A service company that maintains and extends corrugated board lines builds its own line equipment. At its customers' plants, people still drag empty pallets off a stack and lay them on the conveyor one by one. They need an automatic pallet dispenser with a powered roller conveyor. A truck sets a stack of empties on the front end; the machine takes it in and sends single pallets back out the same way, centred on the line. The other end is blocked by the line.

Pallet width changes many times a shift and must need no setting at the machine. The pattern of side openings changes rarely and may be set by hand. The top of the stack must stay open. A failure of power or air must not drop the stack. The hall is dry and full of paper dust, and the machine stands inside the line's fence.

The maker is a steel fabricator with a crane and two fitters. It has no machine that can bore a welded frame wider than a metre, and no money for press tools or castings.

| Item | Target or limit |
|---|---|
| Volume | 30 a year |
| Pallets, length along the conveyor × width × height | 1,000 × 900 × 120 to 1,900 × 1,300 × 160 mm, top deck 25 mm |
| Stack | 700 kg, up to 40 mm off centre |
| Cycle | 30 s a pallet |
| Life | 1,000,000 pallets |
| Conveying height, set by the line | 375 mm |
| Space, length × width × height | 7,000 × 2,500 × 2,500 mm |
| Mass | 2,600 kg |
| Stack driven against the machine | 10 kN, no lasting bend |
| Supply | 380 V three-phase, 3.7 kW installed; air at 6 bar |
| Electrical safety | EN 60204-1 |
| Cost to make | €30,000 |

The designer's answer:

**Holding up everything but the bottom pallet**

The bottom pallet has to roll away while up to 700 kg, 6.87 kN, hangs above it. I could stand a lifting post at each corner of the stack, but that means four lifts kept level, and posts beside the truck's way in. Instead I put one closed cabinet across the blocked end and reach forward with two cantilevered arms. The front and top stay free and there is one lift. The price is overturning moment.

Two backstops on the cabinet locate the stack, with their faces 85 mm before the cabinet's front line. The longest pallet then has its centre 1,035 mm out. Each arm carries half the stack, 3.43 kN, and its attachment begins 56 mm behind the front line: 3.43 × 1.091 = 3.7 kN m. A 100 × 100 × 10 tube in S355 has about 93 cm³, so the stack gives 40 MPa. That looks idle, but a weld crosses the tension face there and sees every lift. Weld life falls with about the cube of stress, so the wall stays thick. The arms rise 0.6° toward their tips to offset their sag.

Fingers 60 mm long enter the second pallet. Open, they stand 1,404 mm apart, so a 1,300 mm stack can be 52 mm off centre. Each finger sits on a saddle that slides along the arm to suit the pallet's openings and is clamped by three screws.

A linkage would force both arms to close about the machine's centre and drag an off-centre stack. I leave them independent. Each has a 63 mm air cylinder, which closes with 2,803 mm² × 0.6 MPa = 1.7 kN until its guides meet the pallet. Position sensors add the two strokes, and the stack rises only if the sum matches the pallet's width. Pilot checks keep the arms shut when air fails.

The arms hang from slide blocks on two 50 mm hardened rods, 700 mm apart. With the narrowest pallet the stack alone puts 3.43 × 1,300 / 700 = 6.4 kN on the upper rod between supports 945 mm apart, about 120 MPa. The bushes are self-aligning and self-lubricating, with wipers against the dust.

**A lift that can pull but not push**

The fingers work from 75 to 320 mm above the rollers. The top end lifts a 160 mm second pallet, whose deck underside lies at 295 mm, by 25 mm. That is 245 mm of travel.

An air cylinder for this load would need a bore of about 155 mm and would hold height poorly. Two screw jacks would hold it, but could also drive the arms down onto a jammed pallet. I hang the carriage on two open 16B chains over a top shaft, with a light counterweight to keep their free ends taut. They cannot push.

I estimate carriage and arms at 504 kg and the counterweight at 65 kg. The pull is (700 + 504 − 65) × 9.81 = 11.2 kN, or 770 N m on 17-tooth sprockets. A 2.2 kW gearmotor of 100:1 gives 1,350 N m at 14 rpm, so 19 kN at 100 mm/s. Each chain carries 5.9 kN and breaks at 60. The motor's spring-applied brake holds 40 kN at the chains.

The gearmotor rides on the shaft. Bolted to the frame it would be a third rigid support, and any misalignment of the welded frame would bend the shaft at every turn. Its torque arm, 220 mm long, floats between two polyurethane buffers instead.

The overturning moment goes into four combined bearings in channel tracks, 700 mm apart in height: 6.87 × 1,277 / 700 / 2 = 6.3 kN each from the stack. The carriage's middle brace has no wheels, so two 100 × 200 × 4 tubes carry its share in torsion to the end braces.

Past each working end come a final limit after 10 mm, rubber buffers after 20 and steel stops after 25.

**Rollers, and a pallet on the centre line**

Rollers of 70 mm at 130 mm pitch put at least seven under the shortest pallet. At 981 N each, spread over the middle 900 mm, a 2 mm tube sees about 36 MPa. Chains from roller to roller would need sprockets on 46 rollers. Two flat belts under each section, pressed up between the rollers, drive them all for less. Seven rollers at 215 N and a friction of 0.5 pass on 750 N; a full stack needs 550 N to start. A 0.75 kW motor for each section runs them at 18 m/min both ways.

Paddles centre the released pallet. Fixed side guides would obstruct other widths, so the paddles park 2 mm under the roller tops and rise at 15° as they close. One rodless cylinder moves one side, and a rocker with two tie rods moves the other alike.

**Accurate slides in a frame nobody can bore**

At 30 a year I use sawn tube and laser-cut plate, MIG-welded and powder-coated, with threads and seats masked. None of our own parts needs a press tool. S235 serves most of the frame; S355 goes into arms, hangers, tracks and the beams behind the backstops.

Accuracy comes from small pieces that are set at assembly. The rods lie in separately bored seats, which float 1.5 mm on the welded braces and are tightened with the rod in place. Shims set the guide wheels to the tracks. Roller axles drop into laser-cut racks. Bearings, cylinders, chains and profile guides are bought.

Inside the cabinet, fixed cables run behind the moving parts; those to the front cross over the carriage. One hose and one bus cable hang in a loop to the carriage's valve terminal. The gearmotor's cables end in free bends, because it rocks on its buffers.

The main frame comes first, then carriage, counterweight, top shaft and chains. The roller bed slides in from the front, and the conveyor is spliced to it. Rollers, arms, panels and control box follow. Two rear covers carry nothing, so they come off for service. The carriage must rest on its buffers or on props before the torque arm is undone. A lift can fail at any height and then can't be lowered, so the props must be adjustable, stand on the frame and hold the carriage with a full stack, (700 + 504) × 9.81 = 11.8 kN. Their shape and their seats on the frame have still to be worked out; until then, safe work on a failed lift is a need that I miss.

**Against the brief**

- Pallets: to be tested, because of two tight ends. At full stroke the paddles stand 900.4 mm apart, so a 900 mm pallet is only just centred. Under the 25 mm deck of a 120 mm pallet, the front fingers have only about 3 mm to withdraw. The welded arms' tolerances must be added up against that; if they exceed it, the lift's low end has to go lower, with its limit and buffers.
- Stack: 700 kg to be tested; the drive has 19 kN for the 11.2 needed, but the gearbox's bearings are not yet confirmed. 40 mm off centre met, with 52.
- No setting for width: met, as the guides close from 1,524 to 724 mm apart and the pallets are 900 to 1,300 mm wide. Openings are set by hand on four saddles. The top of the stack stays open: met, as nothing reaches over it.
- Cycle: to be tested. Arms 5.3 s, lift 4.9, centring 4 and rollers 6.9 make 21 s; I allow 25 with starts.
- Life: missed. I estimate little over a million pallets at the hangers' lower welds, so these are the weak point. A break there drops the stack, so the stress must fall by the factor of 1.35 that EN 1993-1-9 asks, which gives 1.35³ = 2.5 times the life. A wall of 12.5 mm instead of 8 would raise the hanger's tube from 80 to 106 cm³, a factor of only 1.33. A deeper and heavier hanger has to be worked out, though its foot already passes just 6 mm behind the backstop beam.
- Conveying height: met, 375 mm.
- Space: met, with the control box shut about 6,145 × 2,225 × 2,255 mm over buttons, floor brackets and screw heads. The box's door sets the conveyor's length: with one roller more, it would swing about 65 mm past the 7,000 mm while being opened. As built, the swing ends at 7,065 − 130 = 6,935 mm.
- Mass: met at the nominal 2,020 kg. My sum of the pieces is nearer 2,280 kg, still inside the limit; the first machine gets weighed.
- 10 kN push: to be tested. At the backstops' feet it puts 11.1 kN a side on the lower beam, about 300 MPa with pinned ends. The upper cross tube sees about 260 MPa if its welded ends hold rigid, but would yield if they turned freely. How firmly the posts hold them has to be worked out before release; if too loosely, this tube needs the lower beam's 50 × 100 × 6 section.
- Supply: met, 2.2 + 0.75 + 0.75 = 3.7 kW, at 380 V and 6 bar.
- Loss of power or air: brake and pilot checks hold the stack; to be proved on the first machine.
- EN 60204-1: to be tested. Lockable main switch, safety relay, two contactors in series and earth bonds are in place.
- Paper dust: to be tested. Wipers, sealed bearings and the box's filters keep it out, but five photo sensors look upward from under the rollers; if dust blinds them, they need an air jet or another place.
- Cost: not costed. One lift motor, belt-driven rollers, stock tube and bought guides serve it, but parts and hours have still to be priced against the €30,000.

Two more points remain. The back is open between bed and cabinet, so the machine depends on the line's fence. The overhung torque arm also tilts the gearbox on its bearings by an estimated 655 N m, for which I have no rating yet. The brake holds the stack through these bearings, so the gearbox's maker must confirm them; failing that, the buffers must move into line with the gearbox's middle.

The model that follows has neither the carriage's props nor the heavier hangers yet. Please don't release it for building until these two, the gearbox's bearings and the upper cross tube are settled.

design.py (build123d, millimetres) builds the pieces and their assembly, and ends with product, the parts list, where each made piece names the folder of its shop programs. Its other words: bodies: what moves as one, the first standing still; joins: how the copies of a body hold; joints: a tree, each at 0 in the pose drawn; stops: copies that meet at the end of a range; loops: pins that close a linkage; couples: gears, screws, belts and cables; cables: drawn only; order: each copy with the way it comes from, and how far; show: about six seconds of the product at work; carries: the load of its use; yearly: how many are made in a year; spec: the ratings, loads, sizes and flows of such a product; drives: what moves each axis; tools: tool points with their payload. Part 1 of 5:

FILE: design.py
"""Automatic pallet dispenser with a roller conveyor.

x runs across the conveyor, y along it toward the cabinet, z up.
The origin lies on the floor under the middle of the cabinet's front.
"""

from collections import defaultdict, namedtuple
from contextlib import contextmanager
from functools import partial
from math import acos, asin, atan2, cos, degrees, pi, radians, sin, tan

from build123d import *


X, Y, Z = Vector(1, 0, 0), Vector(0, 1, 0), Vector(0, 0, 1)
SIDES = (-1, 1)
HAND = {-1: "left", 1: "right"}
CUT = Mode.SUBTRACT
PITCH = {4: 0.7, 5: 0.8, 6: 1, 8: 1.25, 10: 1.5, 12: 1.75, 16: 2}
CLEAR = {4: 4.5, 5: 5.5, 6: 6.6, 8: 9, 10: 11, 12: 13.5, 16: 18}
WIDE = {6: 8, 8: 10, 10: 12}  # coarse clearance, over welded frames
WASHER_T = {8: 1.6, 10: 2}
RIVET_HOLE, RIVET_LENGTH = {6: 9, 8: 11}, {6: 13, 8: 16}  # rivet nuts in the tube walls


def box_section(w, h, wall):
    return {"type": "box", "w": w, "h": h, "wall": wall, "r": wall + 2}


def flat_section(w, h):
    return {"type": "rect", "w": w, "h": h}


def round_section(d):
    return {"type": "round", "d": d}


# ---- Cabinet
HALF_WIDTH, DEPTH, HEIGHT, SKIN = 1025, 500, 2250, 2
FRAME_Z, FOOT_T, PLATE = 50, 15, 10  # underside of all frames; foot plates; pads
FRAME_TOP, POST_Z = HEIGHT - SKIN, FRAME_Z + FOOT_T
POST = box_section(50, 100, 4)
POST_X, INSIDE_X = HALF_WIDTH - POST["w"] / 2, HALF_WIDTH - POST["w"]
POST_YS = (POST["h"] / 2, DEPTH - POST["h"] / 2)
CROSS_TUBE, CROSS_BEAM = box_section(50, 50, 4), box_section(50, 100, 4)
CROSS_YS = (CROSS_TUBE["w"] / 2, DEPTH - CROSS_TUBE["w"] / 2)
BASE_BEAM = box_section(100, 50, 3)
BACKSTOP_BEAM, BACKSTOP_BEAM_Z = box_section(50, 100, 6), 845
CROSS_ZS, SEAM_Z, HEAD_Z, TOP_Z = (820, 1165), 1560, 1920, FRAME_TOP - CROSS_TUBE["h"] / 2
PANEL_Z, REAR_PANEL_Z, TONGUE_Z, SEAM_GAP, SEAM_ROW = 795, 765, 660, 2, 22
PANEL_XS, ROOF_XS = (-500, 0, 500), (-900, -300, 300, 900)
FULL_ROWS = (CROSS_ZS[0], SEAM_Z - SEAM_ROW, SEAM_Z + SEAM_ROW, TOP_Z)  # screws right across
EDGE_ROWS = (1085, 1400, HEAD_Z)  # screws in the posts only
PANEL_SCREWS = [(x, z) for z in FULL_ROWS for x in PANEL_XS] + [(s * POST_X, z) for z in FULL_ROWS + EDGE_ROWS for s in SIDES]
BESIDE_BACKSTOPS = [(s * 410, BACKSTOP_BEAM_Z) for s in SIDES]
FRONT_SCREWS = PANEL_SCREWS + BESIDE_BACKSTOPS
COVER_X, COVER_SCREW_X = 600, 630  # inner edge and inner screws of the two service covers
HATCH_X, HATCH_Z, HATCH_SIZE, HATCH_SCREW, SLIT_X = -200, 715, (170, 90), 72, -92
ANCHOR_T, ANCHOR_R, ANCHOR_Y, ANCHOR_Z, FOOT_INSET = 6, 10, 22, 95, 12

# ---- Side rails
RAIL_LENGTH, RAIL_HEIGHT, RAIL_POST_HEIGHT, RAIL_SLOPE = 2400, 1520, 1200, 23
RAIL, RAIL_BAR_ZS = {**POST, "wall": 2.5}, (100, 570)
RAIL_BAR_LENGTH, SIDE_TIE_LENGTH = RAIL_LENGTH - POST["h"], DEPTH - 2 * POST["h"]
POST_MITRE, KNEE_MITRE = (90 - RAIL_SLOPE) / 2, RAIL_SLOPE / 2
RAIL_POST_Y, RAIL_TOP_Z = POST["h"] / 2 - RAIL_LENGTH, RAIL_HEIGHT - POST["h"] / 2
ELBOW_Z = RAIL_POST_HEIGHT - POST["h"] / 2 * tan(radians(POST_MITRE))
SLOPE_LENGTH = (RAIL_TOP_Z - ELBOW_Z) / sin(radians(RAIL_SLOPE))
KNEE_Y = RAIL_POST_Y + SLOPE_LENGTH * cos(radians(RAIL_SLOPE))

# ---- Backstops
BACKSTOP, BACKSTOP_X, BACKSTOP_Z, BACKSTOP_TOP, BACKSTOP_MITRE = box_section(100, 80, 4), 340, 400, 1385, 58
BACKSTOP_END = BACKSTOP_TOP - BACKSTOP["h"] / 2 * tan(radians(BACKSTOP_MITRE))
SLOT_ZS, SLOT_LENGTH, SLOT_WIDTH = (860, 1160), 122, 22
FACING_Z, FACING_T = 550, 3
SMALL_TUBE = box_section(40, 40, 3)
BACKSTOP_TIE_X = BACKSTOP_X - BACKSTOP["w"] / 2

# ---- Rollers, on 6204-2RS bearings
ROLLER_PITCH, ROLLER_Z, ROLLER_X = 130, 340, 750
ROLLER_TUBE = {"type": "tube", "d": 70, "wall": 2}
ROLLER_TOP = ROLLER_Z + ROLLER_TUBE["d"] / 2
AXLE_D, BEARING_D, BEARING_W, INNER_RING_D = 20, 47, 14, 28.6
CUP_T, CUP_PLAY, CUP_LENGTH, CUP_BORE = 2, 0.2, 18, 41
ROLLER_BORE, SWAGE_LENGTH, SWAGE_DEPTH = ROLLER_TUBE["d"] - 2 * ROLLER_TUBE["wall"], 5, 2
BEARING_SEAT = BEARING_D - 0.02  # N7: the outer ring turns under the load
AXLE_X, FLAT_X, AXLE_FLATS = 775, 759.75, 14
AXLE_SPACER, ROLLER_SPACER_LENGTH = {"type": "tube", "d": 25, "wall": 2}, 9

# ---- Roller frames
FRAME_X, FRAME_TOP_Z, FLANGE, WALL = 805, 324, 50, 4
SIDE_CHANNEL = {"type": "channel", "w": 100, "h": FLANGE, "wall": WALL}
CHANNEL_Z, BED_SIDE_Z = FRAME_TOP_Z - SIDE_CHANNEL["w"], FRAME_Z + BASE_BEAM["h"] + PLATE
LEG_X, LEG_LENGTH, PAD_SCREW = FRAME_X - POST["w"] / 2, CHANNEL_Z - PLATE - POST_Z, 32
LEG_TIE, TIE_X = box_section(100, 60, 3), FRAME_X - POST["w"]
AXLE_COVER = {"type": "angle", "w": 30, "h": 45, "wall": WALL}
RACK_X, RACK_HEIGHT = FRAME_X - AXLE_COVER["h"] + WALL / 2, AXLE_COVER["w"] - WALL - 0.5
SCREW_BLOCK, SCREW_BLOCK_LENGTH = flat_section(25, 25), 20
BED_TIE, BED_TIE_YS, BED_TIE_Z, WEB_X = box_section(50, 30, 3), (-1400, -142), 138, FRAME_X - WALL
SPLICE_Z, SPLICE_T = CHANNEL_Z + SIDE_CHANNEL["w"] / 2 + 5, 8


class Section(namedtuple("Section", "name start rollers supports jacks tie_top cover_screws")):
    """A length of roller track with a drive of its own."""

    half = property(lambda s: s.rollers * ROLLER_PITCH / 2)
    middle = property(lambda s: s.start + s.half)
    span = property(lambda s: (s.rollers - 1) * ROLLER_PITCH)
    head = property(lambda s: s.start + ROLLER_PITCH / 2)
    roller_ys = property(lambda s: [s.head + i * ROLLER_PITCH for i in range(s.rollers)])
    press_ys = property(lambda s: [(min(i, s.rollers - 3) + 0.5) * ROLLER_PITCH for i in range(1, s.rollers - 1, 2)])


CONVEYOR_LEGS = (-5370, -4335, -2480)
CONVEYOR = Section("conveyor", -5420, 23, CONVEYOR_LEGS, CONVEYOR_LEGS, 115, (480, 1445))  # one roller more, and the box door would swing out of the space
BED = Section("bed", -RAIL_LENGTH, 23, (RAIL_POST_Y, *POST_YS), (RAIL_POST_Y, POST_YS[1]), FRAME_Z + BASE_BEAM["h"], (480, 1445))
SPLICE_YS = {CONVEYOR: CONVEYOR_LEGS[-1], BED: RAIL_POST_Y}
SPLICE_SCREWS = [y + d for y in SPLICE_YS.values() for d in (-PAD_SCREW, PAD_SCREW)]
GUARD_Y, GUARD_GAP = BED.middle + BED.half, 4  # the guard over the bed's rear end
GUARD_SCREWS = [(s * (WEB_X - SCREW_BLOCK["w"] / 2), z) for s in SIDES for z in (150, 290)]

# ---- Roller drive: two flat belts, 25 x 2.5 with a polyester core, run under the rollers; they bend either way round 50
# Pressure rollers lift them into every second gap, so that they wrap each roller by 14 degrees. Stretched 1 %, each pulls 450 N;
# that presses 215 N on a roller, and at a friction of 0.5 the seven rollers under the shortest pallet pass on 750 N.
# A full stack takes 340 N, and 210 N more to reach its speed in a second. The take-up has 0.6 % left.
BELT_X, BELT_R, BELT_W, BELT_H, BELT_NIP = 45, 50, 25, 2.5, 0.3
HEAD_SHAFT_Z = ROLLER_Z - ROLLER_TUBE["d"] / 2 - BELT_R + BELT_NIP
SHEAVE_R, HEAD_SHEAVE_W, TAIL_SHEAVE_W, SHEAVE_SCREW = 49, 88, 38, 28
CROWN_R, CROWN = BELT_R - BELT_H, 0.3
BELT_TRACK = [(CROWN_R, 4), (CROWN_R - CROWN, 11.5), (CROWN_R - CROWN, 15)]  # radius and half width, from the crown outward
HEAD_SHAFT_D, HEAD_SHAFT_XS = 25, (-190, 280)
TROUGH_X, TROUGH_Z, TROUGH_TOP, TROUGH_INSET, TROUGH_T, CHEEK_T = 135, 160, 300, 70, 3, 10
JACK_X, TROUGH_FOOT_T, FLANGE_BOLTS, FLANGE_SET_SCREW = 170, 8, 99, 31.5  # ISO 3228 FL205
PRESS_D, PRESS_X, PRESS_RISE, PRESS_SETTING = 60, TROUGH_X - TROUGH_T, 14, 3
PRESS_Z = HEAD_SHAFT_Z + BELT_R - BELT_H - PRESS_D / 2 + PRESS_RISE
TAIL_AXLE_X, TAIL_COLLAR_D, TAKE_UP_X, TAKE_UP_Y = 175, 25, 162, 45
TAIL_COLLAR_X, TAIL_SEAT_DEPTH = BELT_X - BEARING_W / 2, (TAIL_SHEAVE_W + BEARING_W) / 2  # the bearing lies under the belt
TAIL_SPACER_LENGTH = TROUGH_X - TAIL_COLLAR_X - BEARING_W - 0.2  # filed to suit the welded trough
Chain = namedtuple("Chain", "pitch roller inside plates height")
Key = namedtuple("Key", "w h depth length")
DRIVE_CHAIN = Chain(12.7, 8.5, 7.8, (1.5, 1.5), 11.6)  # ISO 606 08B-1
DRIVE_CHAIN_X, HEAD_TEETH, MOTOR_TEETH, SPROCKET_HUB = 270, 18, 15, 26
MOTOR_X, MOTOR_Y, MOTOR_Z, MOTOR_HEIGHT = 305, 283.5, 200, 105  # gearbox face; behind the head shaft; axis; axis over the feet
MOTOR_BOLTS = [(x, s * 92) for x in (110, 170) for s in SIDES]
SHELF_BAR, SHELF_BAR_LENGTH, SHELF_BAR_XS = flat_section(25, 30), 360, (75, 205)
SHELF_REACH = CONVEYOR.head + MOTOR_Y - CONVEYOR.jacks[0] - LEG_TIE["w"] / 2  # from the motor's axis to the cross tie, alike under the bed
SHELF_FLARE, SHELF_TOE = 65, 15  # the shelf widens toward the chain where it meets the tie
SMALL_KEY = Key(8, 7, 4, 25)  # DIN 6885
HEAD_KEY_XS = (-BELT_X, BELT_X, DRIVE_CHAIN_X - 11)

# ---- Arms
ARM, ARM_X, ARM_Z, ARM_YS, ARM_CAP = box_section(100, 100, 10), 860, 630, (-1606, 406), 4  # the thick wall bears every lift at the pad's front weld
ARM_TOP, ARM_STROKE = ARM_Z + ARM["w"] / 2, 400  # 1404 between the open tabs, 724 between the closed guides
CAMBER = 0.6  # degrees by which the arms rise toward their tips; a full stack bends them nearly level
ARM_PAD_Y, ARM_PAD_T = 56, 15
ARM_BOLTS = [(s * 22, y) for y in (76, 260, 380) for s in SIDES]
SADDLE_YS, SADDLE_W, SADDLE_T, SADDLE_R, SADDLE_PLAY, SADDLE_SCREW = (-1410, -630), 170, 8, 10, 1.5, 50
GUIDE_T, GUIDE_R, GUIDE_RIB, GUIDE_FLARE, GUIDE_KNEE, GUIDE_TIP = 6, 8, 34, 17, 245, 150
GUIDE_X = ARM["w"] / 2 + SADDLE_T + GUIDE_RIB  # back of the guide plate, inward from the arm's axis
TAB_T, TAB_REACH, TAB_TOP = 15, 60, -20

# ---- Carriage
LIFT_WORK, STACK_KG = (-160, 85), 700  # tabs 75 to 320 over the rollers: a second pallet of 160 with a deck of 25 rises 25
LIMIT_RUN, OVERTRAVEL, BUFFER_GIVE = 10, 20, 5  # past each working end: final limit and buffer; then steel meets steel
LIFT_RANGE = (LIFT_WORK[0] - OVERTRAVEL, LIFT_WORK[1] + OVERTRAVEL)
HANGER, HANGER_Y, HANGER_LEDGE, GUSSET_X = box_section(100, 100, 8), 150, 8, 40  # four gussets relieve the foot's weld
HANGER_Z, CARRIAGE_ZS = ARM_TOP + 2 * ARM_PAD_T, (775, 1605)
ROOT_Y, ROOT_T = HANGER_Y + HANGER["h"] / 2, 20  # the root plate leads the arm's closing moment to the inner slide block
SLIDE_BLOCK, BLOCK_LENGTH, BLOCK_SCREW = flat_section(120, 90), 71.5, 48
ROD_D, ROD_Y, ROD_ZS = 50, ROOT_Y + ROOT_T + SLIDE_BLOCK["h"] / 2, (840, 1540)
# The rods lie in bored plates, which float by 1.5 on the welded braces until the rod has lined them up; each bears a tilt of 1 degree.
ROD_SEAT, SEAT_T, SEAT_HOLE, ROD_SLOT = 50.2, 12, 13, 54
SEAT_BOLTS = [(a * 30, b * 42) for a in SIDES for b in SIDES]
BUSH_D, BUSH_BORE, BUSH_LENGTH, BUSH_GROOVES = 75, 50.08, 100, (36.15, 38.8)  # ISO 10285 size 50
CIRCLIP_BORE, CIRCLIP_T = 72, 2.5  # DIN 471 for 75
BLOCKS = ((0, ROD_ZS[0]), (-225, ROD_ZS[0]), (0, ROD_ZS[1]))  # outward from the arm's axis; height
BRACE_T, BRACE_X, BRACE_BACK = 20, 955, 345
CARRIAGE_TUBE, CARRIAGE_TUBE_Y, CARRIAGE_TUBE_Z = box_section(100, 200, 4), 285, 1270
CARRIAGE_TUBE_LENGTH = BRACE_X - 1.5 * BRACE_T
CYLINDER_ZS, CYLINDER_W, CYLINDER_LENGTH = {-1: 945, 1: 1030}, 75, 121 + ARM_STROKE  # ISO 15552, bore 63
CYLINDER_PORTS, ROD_SHOULDER = (20, CYLINDER_LENGTH - 20), CYLINDER_LENGTH + 37 + ARM_STROKE
REAR_EYE, ROD_EYE, EYE_W = -32, ROD_SHOULDER + 72, 21  # swivel flange MP6 and rod eye ISO 8139, from the cylinder's rear face
LUG, LUG_X, LUG_LENGTH = flat_section(30, 40), 895, ROD_Y - EYE_W / 2 - ROOT_Y - ROOT_T
CYLINDER_X = LUG_X - ROD_EYE
STRUT, STRUT_X = flat_section(30, 50), 20 - CYLINDER_X - REAR_EYE
TRACK, TRACK_X, TRACK_Y, TRACK_LENGTH = {"type": "channel", "w": 100, "h": 45, "wall": 10}, 1023, 150, 1150
WHEEL_D, WHEEL_FLANGE, WHEEL_FLANGE_T, WHEEL_SHIM = 77.7, (76, 116, 6), 10, 2  # combined bearing 4.056
WHEEL_BOLTS = [(a * 27, b * 46) for a in SIDES for b in SIDES]
WHEELS = [(TRACK_Y - s * 1.1, z) for s, z in zip(SIDES, ROD_ZS)]  # the overhang holds the lower wheels on the rear flange, the upper on the front one
BUFFER_H, BUFFER_X, FLAG_Z = 30, BRACE_X - BRACE_T / 2, 1400
STOP_TOE_YS, STOP_TOE = (TRACK_Y + 24, TRACK_Y + 50), BUFFER_H - BUFFER_GIVE
TRACK_Z = CARRIAGE_ZS[0] + LIFT_RANGE[0] - BUFFER_H

# ---- Lift drive
# Two open chains hang over the top shaft, so the drive can't push the carriage down. Each carries 5.9 kN and breaks at 60.
LIFT_CHAIN, CHAIN_PIN_D, CHAIN_PIN_LENGTH = Chain(25.4, 15.9, 17, (4.2, 3.1), 21), 8.28, 36.1  # ISO 606 16B-1
LIFT_TEETH, LIFT_CHAIN_X, FRONT_LINKS, REAR_LINKS = 17, 995, 8, 13
LIFT_R = LIFT_CHAIN.pitch / 2 / sin(pi / LIFT_TEETH)
BEARER_X, BEARER_W, BEARER_T, BEARER_Z = 905, 124, 20, HEAD_Z + CROSS_BEAM["h"] / 2 + PLATE
PILLOW_HEIGHT, PILLOW_BOLTS, PILLOW_SET_SCREW = 57.2, 159, 26.5  # UCP210
SHAFT_D, SHAFT_X, SHAFT_Y, SHAFT_Z = 50, 1007, 311, BEARER_Z + BEARER_T + PILLOW_HEIGHT
BIG_KEY, LIFT_HUB = Key(14, 9, 5.5, 56), 55  # DIN 6885
# The gearmotor rides on the shaft beside the left pillow block. Its web is the torque arm, whose lug floats between two buffers on that bearer.
GEARBOX_GAP, GEARBOX_BOLTS, GEARBOX_WEB_T = 10, [(s * 85, z) for s in SIDES for z in (-20, 75)], 15
GEARBOX_X = BEARER_W / 2 + GEARBOX_GAP - BEARER_X
TORQUE_ARM, TORQUE_REACH, TORQUE_LUG_W, TORQUE_FLOAT, TORQUE_CAP_T = 220, 40, 70, 4, 8  # the buffers' axis from shaft and web; the lug's play all round
TORQUE_X, TORQUE_Y = GEARBOX_X - GEARBOX_WEB_T - TORQUE_REACH, SHAFT_Y - TORQUE_ARM
TORQUE_BUFFER_D, TORQUE_BUFFER_BORE, TORQUE_BUFFER_FREE = 63, 17, 32  # ISO 10069-1
SHOULDER_D, SHOULDER_LENGTH, SHOULDER_THREAD = 16, 80, 18  # ISO 7379, M12
TORQUE_BUFFER_FITTED = (SHOULDER_LENGTH - TORQUE_CAP_T - GEARBOX_WEB_T) / 2
SHAFT_KEY_XS = (24 - LIFT_CHAIN_X, GEARBOX_X + 55, GEARBOX_X + 135, LIFT_CHAIN_X - 24)
HORN_TOP = BEARER_Z - BUFFER_H - LIFT_RANGE[1]
CHAIN_ANCHOR_NECK, CHAIN_ANCHOR_LENGTH, ANCHOR_HOLE, ANCHOR_NUT = 35, 270, 17, 14.8
CARRIAGE_ANCHOR_Z, WEIGHT_ANCHOR_Z = SHAFT_Z - FRONT_LINKS * LIFT_CHAIN.pitch, SHAFT_Z - (REAR_LINKS - 0.5) * LIFT_CHAIN.pitch
CARRIAGE_LUG, CARRIAGE_LUG_Z, WEIGHT_LUG, WEIGHT_LUG_Z, CHAIN_LUG_LENGTH = flat_section(50, 40), 1695, flat_section(30, 30), 1510, 62
WEIGHT_T, WEIGHT_H, WEIGHT_Z = 30, 140, 1490
SHOE, SHOE_LENGTH, SHOE_X, SHOE_SLOT, SHOE_SCREWS = flat_section(70, 30), 130, 925, (10, 27), [(-15, -45), (-15, 45)]
SHOE_SLEEVE = {"type": "tube", "d": 12, "wall": 1.5}
SHOE_Y = SHAFT_Y + LIFT_R + WEIGHT_T / 2 + SHOE["h"] / 2
WEIGHT_GUIDE, WEIGHT_GUIDE_Z, WEIGHT_GUIDE_LENGTH = flat_section(40, 8), 1305, 445

# ---- Centring device
CENTRING_SLOPE, CENTRING_STROKE, CENTRING_AT = 15, 300, (740, 118)  # the slides' low end, x and z
CENTRING_Y, CENTRING_PLATE_T, PUSHER_T, CYLINDER_SIDE = -1065, 12, 15, -1
RODLESS_LENGTH, RODLESS_CAP, SLIDER_LENGTH, SLIDER_TOP = 580, 40, 200, 80
RODLESS_BOLTS = [(u, s * 19) for u in (12, RODLESS_LENGTH - 12) for s in SIDES]
SLIDER_BOLTS = [(u, s * 15) for u in (110, 200) for s in SIDES]
PADDLE_Y, PADDLE_PITCH, PADDLE, PADDLE_LENGTH = -970, 5 * ROLLER_PITCH, flat_section(12, 40), 198
CENTRING_RAIL_X, CENTRING_RAIL_Z, CENTRING_RAIL_HALF = 720, 190, PADDLE_PITCH + 30
# Each side runs on a profile rail of size 25 (ISO 12090-1); a jam at an end paddle, 700 N m, puts 5 kN on each of its two blocks.
PROFILE_W, PROFILE_H, PROFILE_SEAT, PROFILE_SCREWS = 23, 22, 11, range(20, RODLESS_LENGTH, 60)
RUNNER_US, RUNNER_LENGTH, RUNNER_W, RUNNER_TOP, RUNNER_PLATE_T = (70, 210), 84, 48, 40, 12
RUNNER_HOLE, RUNNER_SCREWS = 7, [(a * 17.5, b * 17.5) for a in SIDES for b in SIDES]
STIFFENER_X, STIFFENER_Z, RAIL_GUSSET_T, RAIL_GUSSET_Z = 560, 110, 6, 195
# One cylinder moves both sides alike through a rocker and two tie rods, so the paddles close on any pallet about the middle of the bed.
ROCKER_Y, ROCKER_Z, ROCKER_T, ROCKER_R, ROCKER_START = BED_TIE_YS[0], 80, 20, 190, 40
PIVOT_D, PIVOT_HOLE, PIVOT_BUSH_D, PIVOT_COLLAR_D, PIVOT_PLAY, PIVOT_WASHER_T = 20, 20.5, 23, 30, 1.5, 2.5
PIVOT_COLLAR = ROCKER_T + PIVOT_PLAY, BED_TIE_Z - BED_TIE["h"] / 2 - ROCKER_Z
PIVOT_LENGTH = PIVOT_COLLAR[1] + BED_TIE["h"]
BALL_D, BALL_W = 19, 18  # rod ends M10, ISO 12240-4, over their two spacers
LINK_Z = ROCKER_Z + ROCKER_T + BALL_W / 2
LINK_LUG_Z = LINK_Z + BALL_W / 2
LINK_TIP = X.rotate(Axis.Z, ROCKER_START) * ROCKER_R  # the right tie rod's ends, from the rocker's axis
LINK_END = Vector(CENTRING_RAIL_X - (SMALL_TUBE["w"] + SCREW_BLOCK["w"]) / 2, 155)
LINK_LENGTH = (LINK_END - LINK_TIP).length

# ---- Controls and air
BOX_X, BOX_ZS, BOX_DEPTH, BOX_Y = 400, (780, 1380), 180, DEPTH + SKIN
RIM_W, GASKET_W, GASKET_T, GASKET_SQUEEZE, DOOR_RIM, DOOR_OVERHANG = 18, 12, 5, 1.5, 14, (12, 5)  # overhang at the latch, and above and below
RIM_Y = BOX_Y + BOX_DEPTH + SKIN
BOX_Z, DOOR_Y = sum(BOX_ZS) / 2, RIM_Y + GASKET_T - GASKET_SQUEEZE + SKIN
BOX_BOLTS = [(s * BACKSTOP_X, z) for s in SIDES for z in CROSS_ZS]
REAR_SCREWS = [(x, z) for x, z in PANEL_SCREWS if abs(x) > BOX_X or z > BOX_ZS[1]] + [(s * COVER_SCREW_X, z) for s in SIDES for z in (*CROSS_ZS, SEAM_Z - SEAM_ROW)]
HINGE_R, HINGE_ZS, LATCH_AT = 6, (BOX_Z - 220, BOX_Z + 220), (-339, BOX_Z)
DOOR_REST = Vector(HALF_WIDTH + SKIN - BOX_X - HINGE_R, DOOR_Y + HINGE_R - BOX_Y)  # the open door lies against the cabinet's corner
DOOR_SWING = 180 + DOOR_REST.get_angle(X) + degrees(asin(HINGE_R / DOOR_REST.length))
CAM_DEPTH, CAM_T, LATCH_TURN, STOP_DOG = DOOR_Y - RIM_Y + SKIN + SCREW_BLOCK_LENGTH, 4, 90, 60
SPACER, SPACER_LENGTH, BACKPLATE_T = {"type": "tube", "d": 16, "wall": 3}, 10, 4
GEAR_Y = BOX_Y + SKIN + SPACER_LENGTH + BACKPLATE_T  # face that carries the switchgear
DIN_Z, DIN_SCREWS, INVERTER_Z, INVERTER_SCREW = 1260, (-318, 318), 1075, 72
ENTRY_Z, GROMMET_HOLE, MODULE_H = 900, 20, 90
ENTRY = {"lift motor": -300, "resistor": -265, "bed motor": -190, "conveyor motor": -80, "bed bus": 30, "carriage bus": 70, "encoder": 110, "sensors": 150,
         "final limit": 208, "stop loop": 245, "frame earth": 282, "bed air": -520, "carriage air": -480}
INVERTER_XS = [ENTRY[n] for n in ("lift motor", "bed motor", "conveyor motor")]
MODULE_XS = {"breaker": -275, "contactor 1": -220, "contactor 2": -170, "brake": -120, "safety": -80, "supply": -35, "plc": 90, "terminals": 245}
STOP_AT, ISOLATOR_Z, BUTTON_HOLE = (290, 1130), 980, 22.5
POST_STOP, CHANNEL_STOP_Y, STATION_SCREW, STATION_HALF = (-6, 1000), -5300, 36, 28  # stop stations: behind each rail post, and on the far channel
FAN_AT, OUTLET_AT, VENT_HOLE = (-130, 890), (-130, 1270), 125
GLAND_XS, SOCKET_X, GLAND_Y, GLAND_HOLE = (360, -360), -230, BOX_Y + 132, 20.5  # M20
PLATE_EARTH, BOX_EARTH, DOOR_EARTH = (350, 1060), (0, CROSS_ZS[0]), (240, 1310)
EARTH_BOSS, EARTH_BOSS_LENGTH = round_section(20), 20
EARTH_POINTS = {  # foot and axis of each welded boss, and the way that its wire leaves
    "cabinet": (Vector(380, CROSS_YS[1], CROSS_ZS[0] + CROSS_TUBE["h"] / 2), Z, -X),
    "base to bed": (Vector(740, RAIL_POST_Y + BASE_BEAM["w"] / 2, FRAME_Z + BASE_BEAM["h"] / 2), Y, Z),
    "base to conveyor": (Vector(700, RAIL_POST_Y + BASE_BEAM["w"] / 2, FRAME_Z + BASE_BEAM["h"] / 2), Y, Z),
    "bed": (Vector(WEB_X, -2200, 170), -X, -Y),
    "conveyor": (Vector(WEB_X, -2620, 295), -X, Y),
}
LOOP_X, LOOP_Y, LOOP_BRACKET_T = 200, 426, 3
AIR_UNIT_X, AIR_UNIT_SCREWS = -500, (-540, -460)
VALVE_SCREW, VALVE_Z, BED_VALVE_Z, VALVE_PLATE_T = 42, 1125, 119, 8
VALVE_X, VALVE_Y = 700, CARRIAGE_TUBE_Y + CARRIAGE_TUBE["w"] / 2 + VALVE_PLATE_T  # behind the right service cover
SWITCH_RAIL, SWITCH_RAIL_X, SWITCH_RAIL_ZS, SWITCH_Y = {"type": "angle", "w": 50, "h": 50, "wall": 4}, -36, (850, 1600), 80
SWITCH_ZS, LIMIT_Z, SWITCH_GAP = (FLAG_Z + LIFT_RANGE[0], FLAG_Z, FLAG_Z + LIFT_RANGE[1]), 915, 2.5
STACK_SENSOR_Z, SENSOR_HOLE, SENSOR_REACH = 910, 12.5, 26
HOME_SENSOR = (-300, BED_TIE_YS[1] - BED_TIE["w"] / 2 - SENSOR_REACH, BED_TIE_Z + 8)  # pallet at the backstops
TROUGH_SENSOR_X, TROUGH_SENSOR_Z = -TROUGH_X - SENSOR_REACH, 235
TROUGH_SENSOR_YS = {BED: (-580, -2140), CONVEYOR: (-2690, -5030)}  # slow down; clear of the longest stack; on the conveyor; at its end
JUNCTION_X, JUNCTION_SCREW = -200, 65


# ---------------------------------------------------------------- Features

def rectangle(u, v, radius=0, mode=Mode.ADD):
    with Locations((sum(u) / 2, sum(v) / 2)):
        size = abs(u[1] - u[0]), abs(v[1] - v[0])
        RectangleRounded(*size, radius, mode=mode) if radius else Rectangle(*size, mode=mode)


def circles(d, points, mode=CUT):
    with Locations(*points):
        Circle(d / 2, mode=mode)


def slots(length, width, points, rotation=90, mode=CUT):
    with Locations(*points):
        SlotOverall(length, width, rotation=rotation, mode=mode)


def block(x, y, z, mode=Mode.ADD):
    with Locations(tuple(sum(span) / 2 for span in (x, y, z))):
        Box(*(abs(b - a) for a, b in (x, y, z)), mode=mode)


def bosses(d, points, along, length, mode=Mode.ADD):
    with Locations(*[Plane(origin=p, z_dir=along) for p in points]):
        Cylinder(d / 2, length, align=(Align.CENTER, Align.CENTER, Align.MIN), mode=mode)


def holes(d, points, along, depth):
    bosses(d, points, along, depth, CUT)


def hexagon(across_flats, z0, z1, mode=Mode.ADD):
    with BuildSketch(Plane.XY.offset(z0)) as outline:
        RegularPolygon(across_flats / 2, 6, major_radius=False)
    extrude(outline.sketch, z1 - z0, mode=mode)


def turned(profile, mode=Mode.ADD):
    """A profile of (radius, z) revolved about z."""
    with BuildSketch(Plane.XZ) as outline:
        Polygon(*profile, align=None)
    revolve(outline.sketch, Axis.Z, mode=mode)


def stock(section, axis, start, end):
    """A length of bar, tube, angle or channel along X, Y or Z."""
    kind, w, h, wall = (section.get(k) for k in ("type", "w", "h", "wall"))
    with BuildSketch({"X": Plane.YZ, "Y": Plane.ZX, "Z": Plane.XY}[axis].offset(start)) as outline:
        if kind == "box":
            RectangleRounded(w, h, section["r"])
            RectangleRounded(w - 2 * wall, h - 2 * wall, section["r"] - wall, mode=CUT)
        elif kind == "rect":
            Rectangle(w, h)
        elif kind == "angle":
            rectangle((0, w), (0, h))
            rectangle((wall, w), (wall, h), mode=CUT)
        elif kind == "channel":
            rectangle((-w / 2, w / 2), (0, h))
            rectangle((wall - w / 2, w / 2 - wall), (wall, h), mode=CUT)
        else:
            Circle(section["d"] / 2)
            if wall:
                Circle(section["d"] / 2 - wall, mode=CUT)
    extrude(outline.sketch, end - start)


def mitre(z, angle, keep):
    """A saw cut through the z axis at z that rises toward +y by angle."""
    split(bisect_by=Plane(origin=(0, 0, z), z_dir=(0, -sin(radians(angle)), cos(radians(angle)))), keep=keep)


def folded(plane, face, t, r, span):
    """A folded sheet, drawn on plane and run along its normal; the metal lies left of the line `face`."""
    near = [Vector(*p) for p in face]
    ways = [(b - a).normalized() for a, b in zip(near, near[1:])]
    lefts = [Vector(-w.Y, w.X) for w in ways]
    far = [p + (a + b) * (t / (1 + a.dot(b))) for p, a, b in zip(near, [lefts[0], *lefts], [*lefts, lefts[-1]])]
    with BuildSketch(plane.offset(span[0])) as outline:
        Polygon(*near, *far[::-1], align=None)
        for p, q, a, b in zip(near[1:], far[1:], ways, ways[1:]):
            inner, outer = (q, p) if a.cross(b).Z > 0 else (p, q)
            fillet(outline.vertices().sort_by_distance(inner)[0], r)
            fillet(outline.vertices().sort_by_distance(outer)[0], r + t)
    extrude(outline.sketch, span[1] - span[0], dir=plane.z_dir)


def keyseats(key, d, xs):
    """Closed keyseats on top of a shaft that lies along x."""
    with BuildSketch(Plane.XY.offset(d / 2 - key.depth)) as outline:
        with Locations(*[(x, 0) for x in xs]):
            SlotOverall(key.length, key.w)
    extrude(outline.sketch, key.h, mode=CUT)


def keyway_top(key, d):
    return d / 2 - key.depth + key.h + 0.3


def both(size):
    return -size, size


def on_slope(u, v):
    """x and z of a point u along the right centring slide and v above its axis."""
    a = radians(CENTRING_SLOPE)
    return CENTRING_AT[0] - u * cos(a) + v * sin(a), CENTRING_AT[1] + u * sin(a) + v * cos(a)


def rocker_turn(stroke):
    """Degrees by which the rocker has turned at that stroke of the centring cylinder."""
    a = radians(CENTRING_SLOPE)
    end = LINK_END - X * stroke * cos(a)
    link_squared = LINK_LENGTH ** 2 - (stroke * sin(a)) ** 2
    return degrees(atan2(end.Y, end.X) + acos((ROCKER_R ** 2 + end.length ** 2 - link_squared) / (2 * ROCKER_R * end.length))) - ROCKER_START


# ---------------------------------------------------------------- Cabinet frame and side rails

def make_cabinet_post():
    with BuildPart() as p:
        stock(POST, "Z", POST_Z, FRAME_TOP)
        for s in SIDES:  # drilled front and back, so that one post serves all four corners
            holes(RIVET_HOLE[6], [(0, s * POST["h"] / 2, z) for z in FULL_ROWS + EDGE_ROWS], Y * -s, WALL)
        holes(RIVET_HOLE[8], [(POST["w"] / 2, s * ANCHOR_Y, ANCHOR_Z) for s in SIDES], -X, WALL)
    return p.part


def make_rail_post():
    with BuildPart() as p:
        stock(POST, "Z", POST_Z, RAIL_POST_HEIGHT + 10)
        mitre(ELBOW_Z, -POST_MITRE, Keep.BOTTOM)
        for side in SIDES:
            holes(RIVET_HOLE[8], [(side * POST["w"] / 2, s * ANCHOR_Y, ANCHOR_Z) for s in SIDES], X * -side, WALL)
        holes(4, [(POST_STOP[0], POST["h"] / 2, POST_STOP[1] + z) for z in both(STATION_SCREW)], -Y, WALL)  # stop station
    return p.part


def make_rail_slope():
    with BuildPart() as p:
        stock(RAIL, "Z", -50, SLOPE_LENGTH + 50)
        mitre(0, POST_MITRE, Keep.TOP)
        mitre(SLOPE_LENGTH, -KNEE_MITRE, Keep.BOTTOM)
    return p.part


def make_rail_top():
    with BuildPart() as p:
        stock(RAIL, "Z", -50, -KNEE_Y)
        mitre(0, KNEE_MITRE, Keep.TOP)
    return p.part


def make_rail_bar():
    with BuildPart() as p:
        stock(RAIL, "Z", 0, RAIL_BAR_LENGTH)
        holes(5, [(0, POST["h"] / 2, RAIL_BAR_LENGTH / 2)], -Y, WALL)  # weld vent
    return p.part


def make_side_tie():
    with BuildPart() as p:
        stock(RAIL, "Z", 0, SIDE_TIE_LENGTH)
        holes(5, [(0, POST["h"] / 2, SIDE_TIE_LENGTH / 2)], -Y, WALL)  # weld vent
    return p.part


def make_base_beam():
    with BuildPart() as p:
        stock(BASE_BEAM, "X", *both(INSIDE_X))
        top = BASE_BEAM["h"] / 2
        holes(20, [(s * JACK_X, 0, top) for s in SIDES], -Z, WALL)
        holes(14, [(s * LEG_X, t * PAD_SCREW, top) for s in SIDES for t in SIDES], -Z, WALL)
    return p.part


def make_cross_tube():
    with BuildPart() as p:
        stock(CROSS_TUBE, "X", *both(INSIDE_X))
        face = -CROSS_TUBE["w"] / 2
        holes(RIVET_HOLE[6], [(x, face, 0) for x in (*PANEL_XS, *both(COVER_SCREW_X), *(-x for x in AIR_UNIT_SCREWS))], Y, WALL)
        holes(RIVET_HOLE[8], [(s * BACKSTOP_X, face, 0) for s in SIDES], Y, WALL)
    return p.part


def make_backstop_beam():
    face, row, wall = -BACKSTOP_BEAM["w"] / 2, CROSS_ZS[0] - BACKSTOP_BEAM_Z, BACKSTOP_BEAM["wall"]
    with BuildPart() as p:
        stock(BACKSTOP_BEAM, "X", *both(INSIDE_X))
        holes(RIVET_HOLE[6], [(x, face, row) for x in PANEL_XS] + [(x, face, 0) for x, _ in BESIDE_BACKSTOPS], Y, wall)
        holes(RIVET_HOLE[8], [(x, face, row) for x in both(BACKSTOP_X)], Y, wall)
    return p.part


def make_top_tube():
    with BuildPart() as p:
        stock(CROSS_TUBE, "X", *both(INSIDE_X))
        holes(RIVET_HOLE[6], [(x, -CROSS_TUBE["w"] / 2, 0) for x in PANEL_XS], Y, WALL)
        holes(RIVET_HOLE[6], [(x, 0, CROSS_TUBE["h"] / 2) for x in ROOF_XS], -Z, WALL)
    return p.part


def make_seam_beam():
    with BuildPart() as p:
        stock(CROSS_BEAM, "X", *both(INSIDE_X))
        holes(RIVET_HOLE[6], [(x, -CROSS_BEAM["w"] / 2, s * SEAM_ROW) for x in (*PANEL_XS, *both(COVER_SCREW_X)) for s in SIDES], Y, WALL)
        holes(4, [(JUNCTION_X + s * JUNCTION_SCREW, CROSS_BEAM["w"] / 2, 0) for s in SIDES], -Y, WALL)
    return p.part


def make_head_beam():
    with BuildPart() as p:
        stock(CROSS_BEAM, "X", *both(INSIDE_X))
        holes(14, [(x + s * PAD_SCREW, 0, CROSS_BEAM["h"] / 2) for x in both(BEARER_X) for s in SIDES], -Z, WALL)
    return p.part


def make_foot_plate(inset=0):
    with BuildPart() as p:
        with BuildSketch():
            RectangleRounded(POST["w"], POST["h"], 3)
            circles(16, [(-inset, 0)])
        extrude(amount=FOOT_T)
    return p.part


def make_post_plate():
    """Its foot stands a little inward, clear of the anchor bracket."""
    return make_foot_plate(FOOT_INSET)


def make_pad():
    with BuildPart() as p:
        with BuildSketch():
            RectangleRounded(POST["w"], POST["h"], 3)
            circles(10, [(0, s * PAD_SCREW) for s in SIDES])
        extrude(amount=PLATE)
    return p.part


def make_anchor_bracket():
    with BuildPart() as p:
        folded(Plane.XZ, [(0, 155), (0, 0), (85, 0)], ANCHOR_T, ANCHOR_R, both(48))
        with BuildSketch(Plane.YZ):
            slots(85, CLEAR[8], [(s * ANCHOR_Y, ANCHOR_Z) for s in SIDES], mode=Mode.ADD)
        extrude(amount=ANCHOR_T, mode=CUT)
        holes(CLEAR[16], [(58, 0, 0)], Z, ANCHOR_T)  # M16 floor anchor
    return p.part


# ---------------------------------------------------------------- Skin

def make_side_skin():
    with BuildPart() as p:
        with BuildSketch(Plane.YZ):
            rectangle((0, DEPTH), (FRAME_Z, FRAME_TOP))
            circles(12, [(y + s * ANCHOR_Y, ANCHOR_Z) for y in POST_YS for s in SIDES])
        extrude(amount=SKIN / 2, both=True)
    return p.part


def make_upper_panel():
    with BuildPart() as p:
        with BuildSketch(Plane.XZ):
            rectangle(both(HALF_WIDTH + SKIN), (SEAM_Z + SEAM_GAP / 2, FRAME_TOP - 0.5), 2)
            circles(WIDE[6], [(x, z) for x, z in PANEL_SCREWS if z > SEAM_Z])
        extrude(amount=SKIN)
    return p.part


def make_front_panel():
    with BuildPart() as p:
        with BuildSketch(Plane.XZ):
            rectangle(both(HALF_WIDTH + SKIN), (PANEL_Z, SEAM_Z - SEAM_GAP / 2), 2)
            rectangle(both(BACKSTOP_X), (TONGUE_Z, PANEL_Z))
            for s in SIDES:  # notches round the side rails
                rectangle((s * (INSIDE_X - 8), s * (HALF_WIDTH + SKIN)), (RAIL_TOP_Z - 56, RAIL_TOP_Z + 56), mode=CUT)
            circles(WIDE[6], [(x, z) for x, z in FRONT_SCREWS if z < SEAM_Z])
            circles(12, BOX_BOLTS)
            circles(36, [(s * BACKSTOP_X, STACK_SENSOR_Z) for s in SIDES])
            rectangle((HATCH_X - 58, HATCH_X + 58), (HATCH_Z - 30, HATCH_Z + 30), 8, CUT)
            circles(5.4, [(HATCH_X + s * HATCH_SCREW, HATCH_Z) for s in SIDES])  # M4 clinch nuts
            slots(76, 6, [(SLIT_X, HATCH_Z)])
        extrude(amount=SKIN)
    return p.part


def make_hatch():
    with BuildPart() as p:
        with BuildSketch(Plane.XZ):
            RectangleRounded(*HATCH_SIZE, 3)
            circles(CLEAR[4], [(s * HATCH_SCREW, 0) for s in SIDES])
        extrude(amount=SKIN)
    return p.part


def make_rear_panel():
    """Stays in place under the control box and the air unit."""
    with BuildPart() as p:
        with BuildSketch(Plane.XZ):
            rectangle(both(COVER_X - SEAM_GAP), (REAR_PANEL_Z, SEAM_Z - SEAM_GAP / 2), 2)
            circles(WIDE[6], [(x, z) for x, z in REAR_SCREWS if z < SEAM_Z and abs(x) < COVER_X] + [(x, CROSS_ZS[1]) for x in AIR_UNIT_SCREWS])
            circles(12, BOX_BOLTS)
            circles(GROMMET_HOLE, entries(air=True))
            entry_window()
        extrude(amount=SKIN)
    return p.part


def make_service_cover():
    """Nothing is fixed to it or led through it; behind it lie valves, throttles, rod eyes and bushes."""
    with BuildPart() as p:
        with BuildSketch(Plane.XZ):
            rectangle((COVER_X, HALF_WIDTH + SKIN), (REAR_PANEL_Z, SEAM_Z - SEAM_GAP / 2), 2)
            circles(WIDE[6], [(x, z) for x, z in REAR_SCREWS if z < SEAM_Z and x > COVER_X])
        extrude(amount=SKIN / 2, both=True)
    return p.part


def make_roof():
    with BuildPart() as p:
        with BuildSketch():
            rectangle(both(HALF_WIDTH + SKIN), (-SKIN, DEPTH + SKIN), 2)
            circles(WIDE[6], [(x, y) for x in ROOF_XS for y in CROSS_YS])
        extrude(amount=SKIN)
    return p.part


def make_backstop_post():
    with BuildPart() as p:
        stock(BACKSTOP, "Z", BACKSTOP_Z, BACKSTOP_TOP + 10)
        mitre(BACKSTOP_END, BACKSTOP_MITRE, Keep.BOTTOM)
        with BuildSketch(Plane.XZ):  # the fixing screws are reached through these slots
            slots(SLOT_LENGTH, SLOT_WIDTH, [(0, z) for z in SLOT_ZS], mode=Mode.ADD)
        extrude(amount=BACKSTOP["h"], mode=CUT)
        holes(WIDE[8], [(0, BACKSTOP["h"] / 2, z) for z in CROSS_ZS], -Y, WALL)
        holes(SENSOR_HOLE, [(0, BACKSTOP["h"] / 2, STACK_SENSOR_Z)], -Y, WALL)
    return p.part


def make_backstop_facing():
    lead = radians(BACKSTOP_MITRE)
    knee = BACKSTOP_TOP - BACKSTOP["h"] * tan(lead) + 1
    with BuildPart() as p:
        folded(Plane.YZ, [(0, FACING_Z), (0, knee), (146 * cos(lead), knee + 146 * sin(lead))], FACING_T, 4, both(48))
        with BuildSketch(Plane.XZ):
            slots(SLOT_LENGTH, SLOT_WIDTH, [(0, z) for z in SLOT_ZS], mode=Mode.ADD)
        extrude(amount=FACING_T, mode=CUT)
    return p.part


def make_backstop_tie():
    with BuildPart() as p:
        stock(SMALL_TUBE, "X", *both(BACKSTOP_TIE_X))
        holes(5, [(0, 0, -SMALL_TUBE["h"] / 2)], Z, SMALL_TUBE["wall"])  # weld vent
    return p.part


# ---------------------------------------------------------------- Roller frames

def make_leg():
    with BuildPart() as p:
        stock(POST, "Z", 0, LEG_LENGTH)
    return p.part


def make_leg_tie():
    with BuildPart() as p:
        stock(LEG_TIE, "X", *both(TIE_X))
        holes(20, [(s * JACK_X, 0, LEG_TIE["h"] / 2) for s in SIDES], -Z, WALL)
    return p.part


def pad_screw_ys(section):
    return [y + s * PAD_SCREW - section.middle for y in section.supports for s in SIDES]


def side_channel():
    half = SIDE_CHANNEL["w"] / 2
    with BuildPart() as p:
        stock(SIDE_CHANNEL, "Y", *both(CONVEYOR.half))
        holes(WIDE[10], [(FRAME_X - LEG_X, y, -half) for y in pad_screw_ys(CONVEYOR)], Z, WALL)
        holes(18, [(FRAME_X - LEG_X, y, half) for y in pad_screw_ys(CONVEYOR)], -Z, WALL)  # way in for screw and driver
    return p.part


def make_left_channel():
    with BuildPart() as p:
        add(side_channel())
        holes(4, [(0, CHANNEL_STOP_Y - CONVEYOR.middle + y, 0) for y in both(STATION_SCREW)], X, WALL)  # stop station
    return p.part


def make_right_channel():
    with BuildPart() as p:
        mirror(side_channel(), Plane.XZ)
    return p.part


def make_left_bed_side():
    height = FRAME_TOP_Z - BED_SIDE_Z
    with BuildPart() as p:
        folded(Plane.XZ, [(FLANGE, height), (0, height), (0, 0), (FLANGE, 0)], WALL, WALL, both(BED.half))
        holes(WIDE[10], [(FRAME_X - LEG_X, y, 0) for y in pad_screw_ys(BED)], Z, WALL)
        holes(18, [(FRAME_X - LEG_X, y, height) for y in pad_screw_ys(BED)], -Z, WALL)  # way in for screw and driver
    return p.part


def make_right_bed_side():
    with BuildPart() as p:
        mirror(make_left_bed_side(), Plane.YZ)
    return p.part

def axle_rack(section):
    """The comb that takes the flats of the roller axles"""
    with BuildPart() as p:
        with BuildSketch(Plane.YZ):
            rectangle(both(section.half), (0, RACK_HEIGHT))
            with Locations((0, ROLLER_Z - AXLE_D / 2 - FRAME_TOP_Z)), GridLocations(ROLLER_PITCH, 0, section.rollers, 1):
                Rectangle(AXLE_FLATS + 0.4, RACK_HEIGHT, align=(Align.CENTER, Align.MIN), mode=CUT)
        extrude(amount=WALL / 2, both=True)
    return p.part


def make_conveyor_axle_rack():
    return axle_rack(CONVEYOR)


def make_bed_axle_rack():
    return axle_rack(BED)


def axle_cover(section):
    with BuildPart() as p:
        stock(AXLE_COVER, "Y", *both(section.half))
        holes(WIDE[8], [(0, s * y, AXLE_COVER["w"] - SCREW_BLOCK["w"] / 2) for y in section.cover_screws for s in SIDES], X, WALL)
    return p.part


def make_conveyor_axle_cover():
    return axle_cover(CONVEYOR)


def make_bed_axle_cover():
    return axle_cover(BED)


def make_screw_block():
    with BuildPart() as p:
        stock(SCREW_BLOCK, "Z", -SCREW_BLOCK_LENGTH, 0)
        holes(8, [(0, 0, 0)], -Z, SCREW_BLOCK_LENGTH)
    return p.part


def make_bed_tie():
    with BuildPart() as p:
        stock(BED_TIE, "X", *both(WEB_X))
        holes(PIVOT_HOLE, [(0, 0, -BED_TIE["h"] / 2)], Z, BED_TIE["h"])  # takes the rocker's pin in one tie, and vents the other
    return p.part


def make_splice_plate():
    with BuildPart() as p:
        with BuildSketch(Plane.YZ):
            rectangle((SPLICE_SCREWS[0] - 20, SPLICE_SCREWS[-1] + 20), both(20), 4)
            circles(WIDE[10], [(y, 0) for y in SPLICE_SCREWS])
        extrude(amount=SPLICE_T / 2, both=True)
    return p.part


def make_tail_guard():
    """Shuts in the tail sheaves and the belts' nips from behind, above and below."""
    top, roller = FRAME_TOP_Z + AXLE_COVER["w"], BED.roller_ys[-1] + ROLLER_TUBE["d"] / 2
    with BuildPart() as p:
        folded(Plane.YZ, [(DEPTH + GUARD_GAP - GUARD_Y, BED_SIDE_Z), (SKIN, BED_SIDE_Z), (SKIN, top), (roller + GUARD_GAP - GUARD_Y, top)], SKIN, SKIN, both(ROLLER_X))
        block(both(FRAME_X), (0, SKIN), (BED_SIDE_Z + 8, top - 8))
        holes(WIDE[8], [(x, 0, z) for x, z in GUARD_SCREWS], Y, SKIN)
    return p.part


# ---------------------------------------------------------------- Rollers and their drive

def make_roller_tube():
    """Both ends are rolled down onto the cups, cold, which centres and holds them."""
    half = [(ROLLER_BORE / 2, ROLLER_X - CUP_T - SWAGE_LENGTH), (ROLLER_BORE / 2 - SWAGE_DEPTH, ROLLER_X - CUP_T)]
    inside = [(r, -z) for r, z in half[::-1]] + half
    with BuildPart() as p:
        turned([(r + ROLLER_TUBE["wall"], z) for r, z in inside] + inside[::-1])
    return p.part


def make_roller_axle():
    with BuildPart() as p:
        stock(round_section(AXLE_D), "X", *both(AXLE_X))
        chamfer(p.edges().filter_by(GeomType.CIRCLE), 1)
        for s in SIDES:
            for t in SIDES:
                block((s * FLAT_X, s * AXLE_X), (t * AXLE_FLATS / 2, t * AXLE_D), both(AXLE_D), CUT)
    return p.part


def trough(section):
    height = TROUGH_TOP - TROUGH_Z
    with BuildPart() as p:
        folded(Plane.XZ, [(-TROUGH_X, height), (-TROUGH_X, 0), (TROUGH_X, 0), (TROUGH_X, height)], TROUGH_T, 4, (TROUGH_INSET - section.span, -TROUGH_INSET))
        with BuildSketch(Plane.YZ):  # the slots set the belts' pressure
            slots(CLEAR[8] + 2 * PRESS_SETTING, CLEAR[8], [(y, PRESS_Z - TROUGH_Z) for y in section.press_ys], mode=Mode.ADD)
        extrude(amount=TROUGH_X, both=True, mode=CUT)
    return p.part


def make_conveyor_trough():
    return trough(CONVEYOR)


def make_bed_trough():
    return trough(BED)


def make_trough_foot():
    with BuildPart() as p:
        with BuildSketch():
            RectangleRounded(2 * JACK_X + 56, 100, 4)
            circles(CLEAR[16] + 1, [(s * JACK_X, 0) for s in SIDES])
        extrude(amount=-TROUGH_FOOT_T)
    return p.part


def make_head_cheek():
    with BuildPart() as p:
        with BuildSketch(Plane.YZ) as outline:
            rectangle((-ROLLER_PITCH / 2 + 5, 160), (TROUGH_Z - HEAD_SHAFT_Z, 30))
            chamfer(outline.vertices().group_by(Axis.Y)[-1], 8)
            slots(80, HEAD_SHAFT_D + 7, [(0, 24)])  # the shaft drops in from above
            circles(10, [(s * FLANGE_BOLTS / 2, 0) for s in SIDES])
        extrude(amount=CHEEK_T / 2, both=True)
    return p.part


def make_tail_cheek():
    with BuildPart() as p:
        with BuildSketch(Plane.YZ):
            rectangle((-160, ROLLER_PITCH / 2 - 2), (TROUGH_Z - HEAD_SHAFT_Z, 30))
            slots(72, AXLE_D + 0.4, [(-6, 0)], 0)
            rectangle((-42, -20), (0, 30), mode=CUT)  # the axle drops in here and is drawn back
        extrude(amount=CHEEK_T / 2, both=True)
    return p.part


def make_take_up_lug():
    with BuildPart() as p:
        with BuildSketch():
            Rectangle(2 * (TAKE_UP_X - TROUGH_X - CHEEK_T), 36)
            circles(WIDE[8], [(0, 0)])
        extrude(amount=PLATE)
    return p.part


def sheave_rim(width):
    half = BELT_TRACK + [(SHEAVE_R, BELT_TRACK[-1][1]), (SHEAVE_R, width / 2 - 1), (SHEAVE_R - 1, width / 2)]
    return [(r, -z) for r, z in half[::-1]] + half


def make_head_sheave():
    r, half = HEAD_SHAFT_D / 2, HEAD_SHEAVE_W / 2
    with BuildPart() as p:
        turned(sheave_rim(HEAD_SHEAVE_W) + [(r + 1, half), (r, half - 1), (r, 1 - half), (r + 1, -half)])
        block((0, keyway_top(SMALL_KEY, HEAD_SHAFT_D)), both(SMALL_KEY.w / 2), both(half), CUT)
        holes(8, [(-SHEAVE_R, 0, SHEAVE_SCREW)], X, SHEAVE_R)
        holes(10, [(-SHEAVE_R, 0, SHEAVE_SCREW)], X, 16)
    return p.part


def make_tail_sheave():
    seat, bore, half = BEARING_SEAT / 2, CUP_BORE / 2, TAIL_SHEAVE_W / 2
    with BuildPart() as p:
        turned(sheave_rim(TAIL_SHEAVE_W) + [(seat + 0.5, half), (seat, half - 0.5), (seat, half - TAIL_SEAT_DEPTH), (bore, half - TAIL_SEAT_DEPTH), (bore, -half)])
    return p.part


def make_head_shaft():
    with BuildPart() as p:
        stock(round_section(HEAD_SHAFT_D), "X", *HEAD_SHAFT_XS)
        chamfer(p.edges().filter_by(GeomType.CIRCLE), 1)
        keyseats(SMALL_KEY, HEAD_SHAFT_D, HEAD_KEY_XS)
    return p.part


def make_tail_axle():
    r = AXLE_D / 2
    half = [(TAIL_COLLAR_D / 2, TAIL_COLLAR_X), (r, TAIL_COLLAR_X), (r, TAIL_AXLE_X - 1), (r - 1, TAIL_AXLE_X), (0, TAIL_AXLE_X)]
    with BuildPart() as p:
        turned([(a, -z) for a, z in half[::-1]] + half)
        holes(8, [(r, 0, s * TAKE_UP_X) for s in SIDES], -X, AXLE_D)
    return p.part


def make_tail_spacer():
    with BuildPart() as p:
        stock(AXLE_SPACER, "Z", 0, TAIL_SPACER_LENGTH)
    return p.part


def make_roller_spacer():
    with BuildPart() as p:
        stock(AXLE_SPACER, "Z", 0, ROLLER_SPACER_LENGTH)
    return p.part


def make_motor_shelf():
    """Its wide front edge is welded to the cross tie, and spreads the chain's pull along the tube's wall."""
    inner, outer, half = SHELF_BAR_XS[0] - 25, SHELF_BAR_XS[1] + 25, 120
    with BuildPart() as p:
        with BuildSketch() as outline:
            Polygon((inner - SHELF_FLARE, -SHELF_REACH), (outer, -SHELF_REACH), (outer, half), (inner, half), (inner, -half),
                    (inner - SHELF_FLARE, SHELF_TOE - SHELF_REACH), align=None)
            fillet(outline.vertices().group_by(Axis.Y)[-1], 5)
            circles(10, MOTOR_BOLTS)
        extrude(amount=-PLATE)
    return p.part


def make_shelf_bar():
    with BuildPart() as p:
        stock(SHELF_BAR, "Y", 0, SHELF_BAR_LENGTH)
    return p.part


# ---------------------------------------------------------------- Arms

def make_arm():
    with BuildPart() as p:
        stock(ARM, "Y", *ARM_YS)
        holes(15, [(x, y, ARM["w"] / 2) for x, y in ARM_BOLTS], -Z, ARM["wall"])
    return p.part


def make_arm_cap():
    with BuildPart() as p:
        with BuildSketch():
            RectangleRounded(ARM["w"] - 4, ARM["h"] - 4, ARM["r"] - 2)
        extrude(amount=ARM_CAP)
    return p.part


def arm_flange(width, hole):
    with BuildPart() as p:
        with BuildSketch():
            rectangle(both(width / 2), (ARM_PAD_Y, ARM_YS[1] - 4), 4)
            circles(hole, ARM_BOLTS)
        extrude(amount=ARM_PAD_T)
    return p.part


def make_arm_pad():
    return arm_flange(84, 12)


def make_hanger_foot():
    return arm_flange(HANGER["w"] + 2 * HANGER_LEDGE, CLEAR[12])


def make_hanger_gusset():
    with BuildPart() as p:
        with BuildSketch(Plane.YZ):
            Polygon((0, 0), (195, -195 * tan(radians(CAMBER))), (195, 5), (90, 35), (0, 35), align=None)
        extrude(amount=PLATE / 2, both=True)
    return p.part


def make_front_gusset():
    with BuildPart() as p:
        with BuildSketch(Plane.YZ):
            Polygon((0, 0), (0, 100), (-8, 100), (-38, 10), (-38, 38 * tan(radians(CAMBER))), align=None)
        extrude(amount=PLATE / 2, both=True)
    return p.part


def make_hanger():
    with BuildPart() as p:
        stock(HANGER, "Z", HANGER_Z - 5, CARRIAGE_ZS[1])
        mitre(HANGER_Z, -CAMBER, Keep.TOP)
    return p.part


def make_saddle():
    """Lies on the arm with +x outward; its inner leg bears on the arm."""
    half = ARM["w"] / 2
    loose = half + SADDLE_PLAY
    with BuildPart() as p:
        folded(Plane.XZ, [(-half, -loose), (-half, half), (loose, half), (loose, -loose)], SADDLE_T, SADDLE_R, both(SADDLE_W / 2))
        holes(8, [(loose, s * SADDLE_SCREW, -5) for s in SIDES], X, SADDLE_T)
    return p.part


def make_saddle_strap():
    with BuildPart() as p:
        with BuildSketch():
            Rectangle(ARM["w"] + SADDLE_PLAY + SADDLE_T, SADDLE_W)
            circles(8, [(0, 0)])
        extrude(amount=-SADDLE_T)
    return p.part


def guide_line(offset):
    """The back of a guide plate, moved outward by offset: foot, knee and tip."""
    flare = radians(GUIDE_FLARE)
    tip = (-GUIDE_X + GUIDE_TIP * sin(flare) + offset * cos(flare), GUIDE_KNEE + GUIDE_TIP * cos(flare) - offset * sin(flare))
    return [(offset - GUIDE_X, TAB_TOP), (offset - GUIDE_X, GUIDE_KNEE - offset * tan(flare / 2)), tip]


def make_guide_plate():
    with BuildPart() as p:
        folded(Plane.XZ, guide_line(0), GUIDE_T, GUIDE_R, both(SADDLE_W / 2))
    return p.part


def make_guide_rib():
    with BuildPart() as p:
        with BuildSketch(Plane.XZ) as outline:
            Polygon(*guide_line(GUIDE_RIB), *guide_line(0)[::-1], align=None)
            fillet(outline.vertices().sort_by_distance((*guide_line(0)[1], 0))[0], GUIDE_R)
            fillet(outline.vertices().sort_by_distance((*guide_line(GUIDE_RIB)[2], 0))[0], GUIDE_R)
        extrude(amount=GUIDE_T / 2, both=True)
    return p.part


def make_lifting_tab():
    face = GUIDE_X + GUIDE_T
    half = [(-ARM["w"] / 2 - SADDLE_T, SADDLE_W / 2), (-face - 8, SADDLE_W / 2), (-face - TAB_REACH, 45)]
    with BuildPart() as p:
        with BuildSketch() as outline:
            Polygon(*half, *[(x, -y) for x, y in half[::-1]], align=None)
            fillet(outline.vertices().group_by(Axis.X)[0], 20)
        extrude(amount=-TAB_T)
    return p.part


# ---------------------------------------------------------------- Carriage

def make_root_plate():
    low, high = CARRIAGE_ZS
    with BuildPart() as p:
        with BuildSketch(Plane.XZ) as outline:
            Polygon((-265, low), (58, low), (58, high), (-60, high), (-265, low + 140), align=None)
            fillet(outline.vertices(), 8)
            circles(10, [(x, z + s * BLOCK_SCREW) for x, z in BLOCKS for s in SIDES])
        extrude(amount=ROOT_T / 2, both=True)
    return p.part
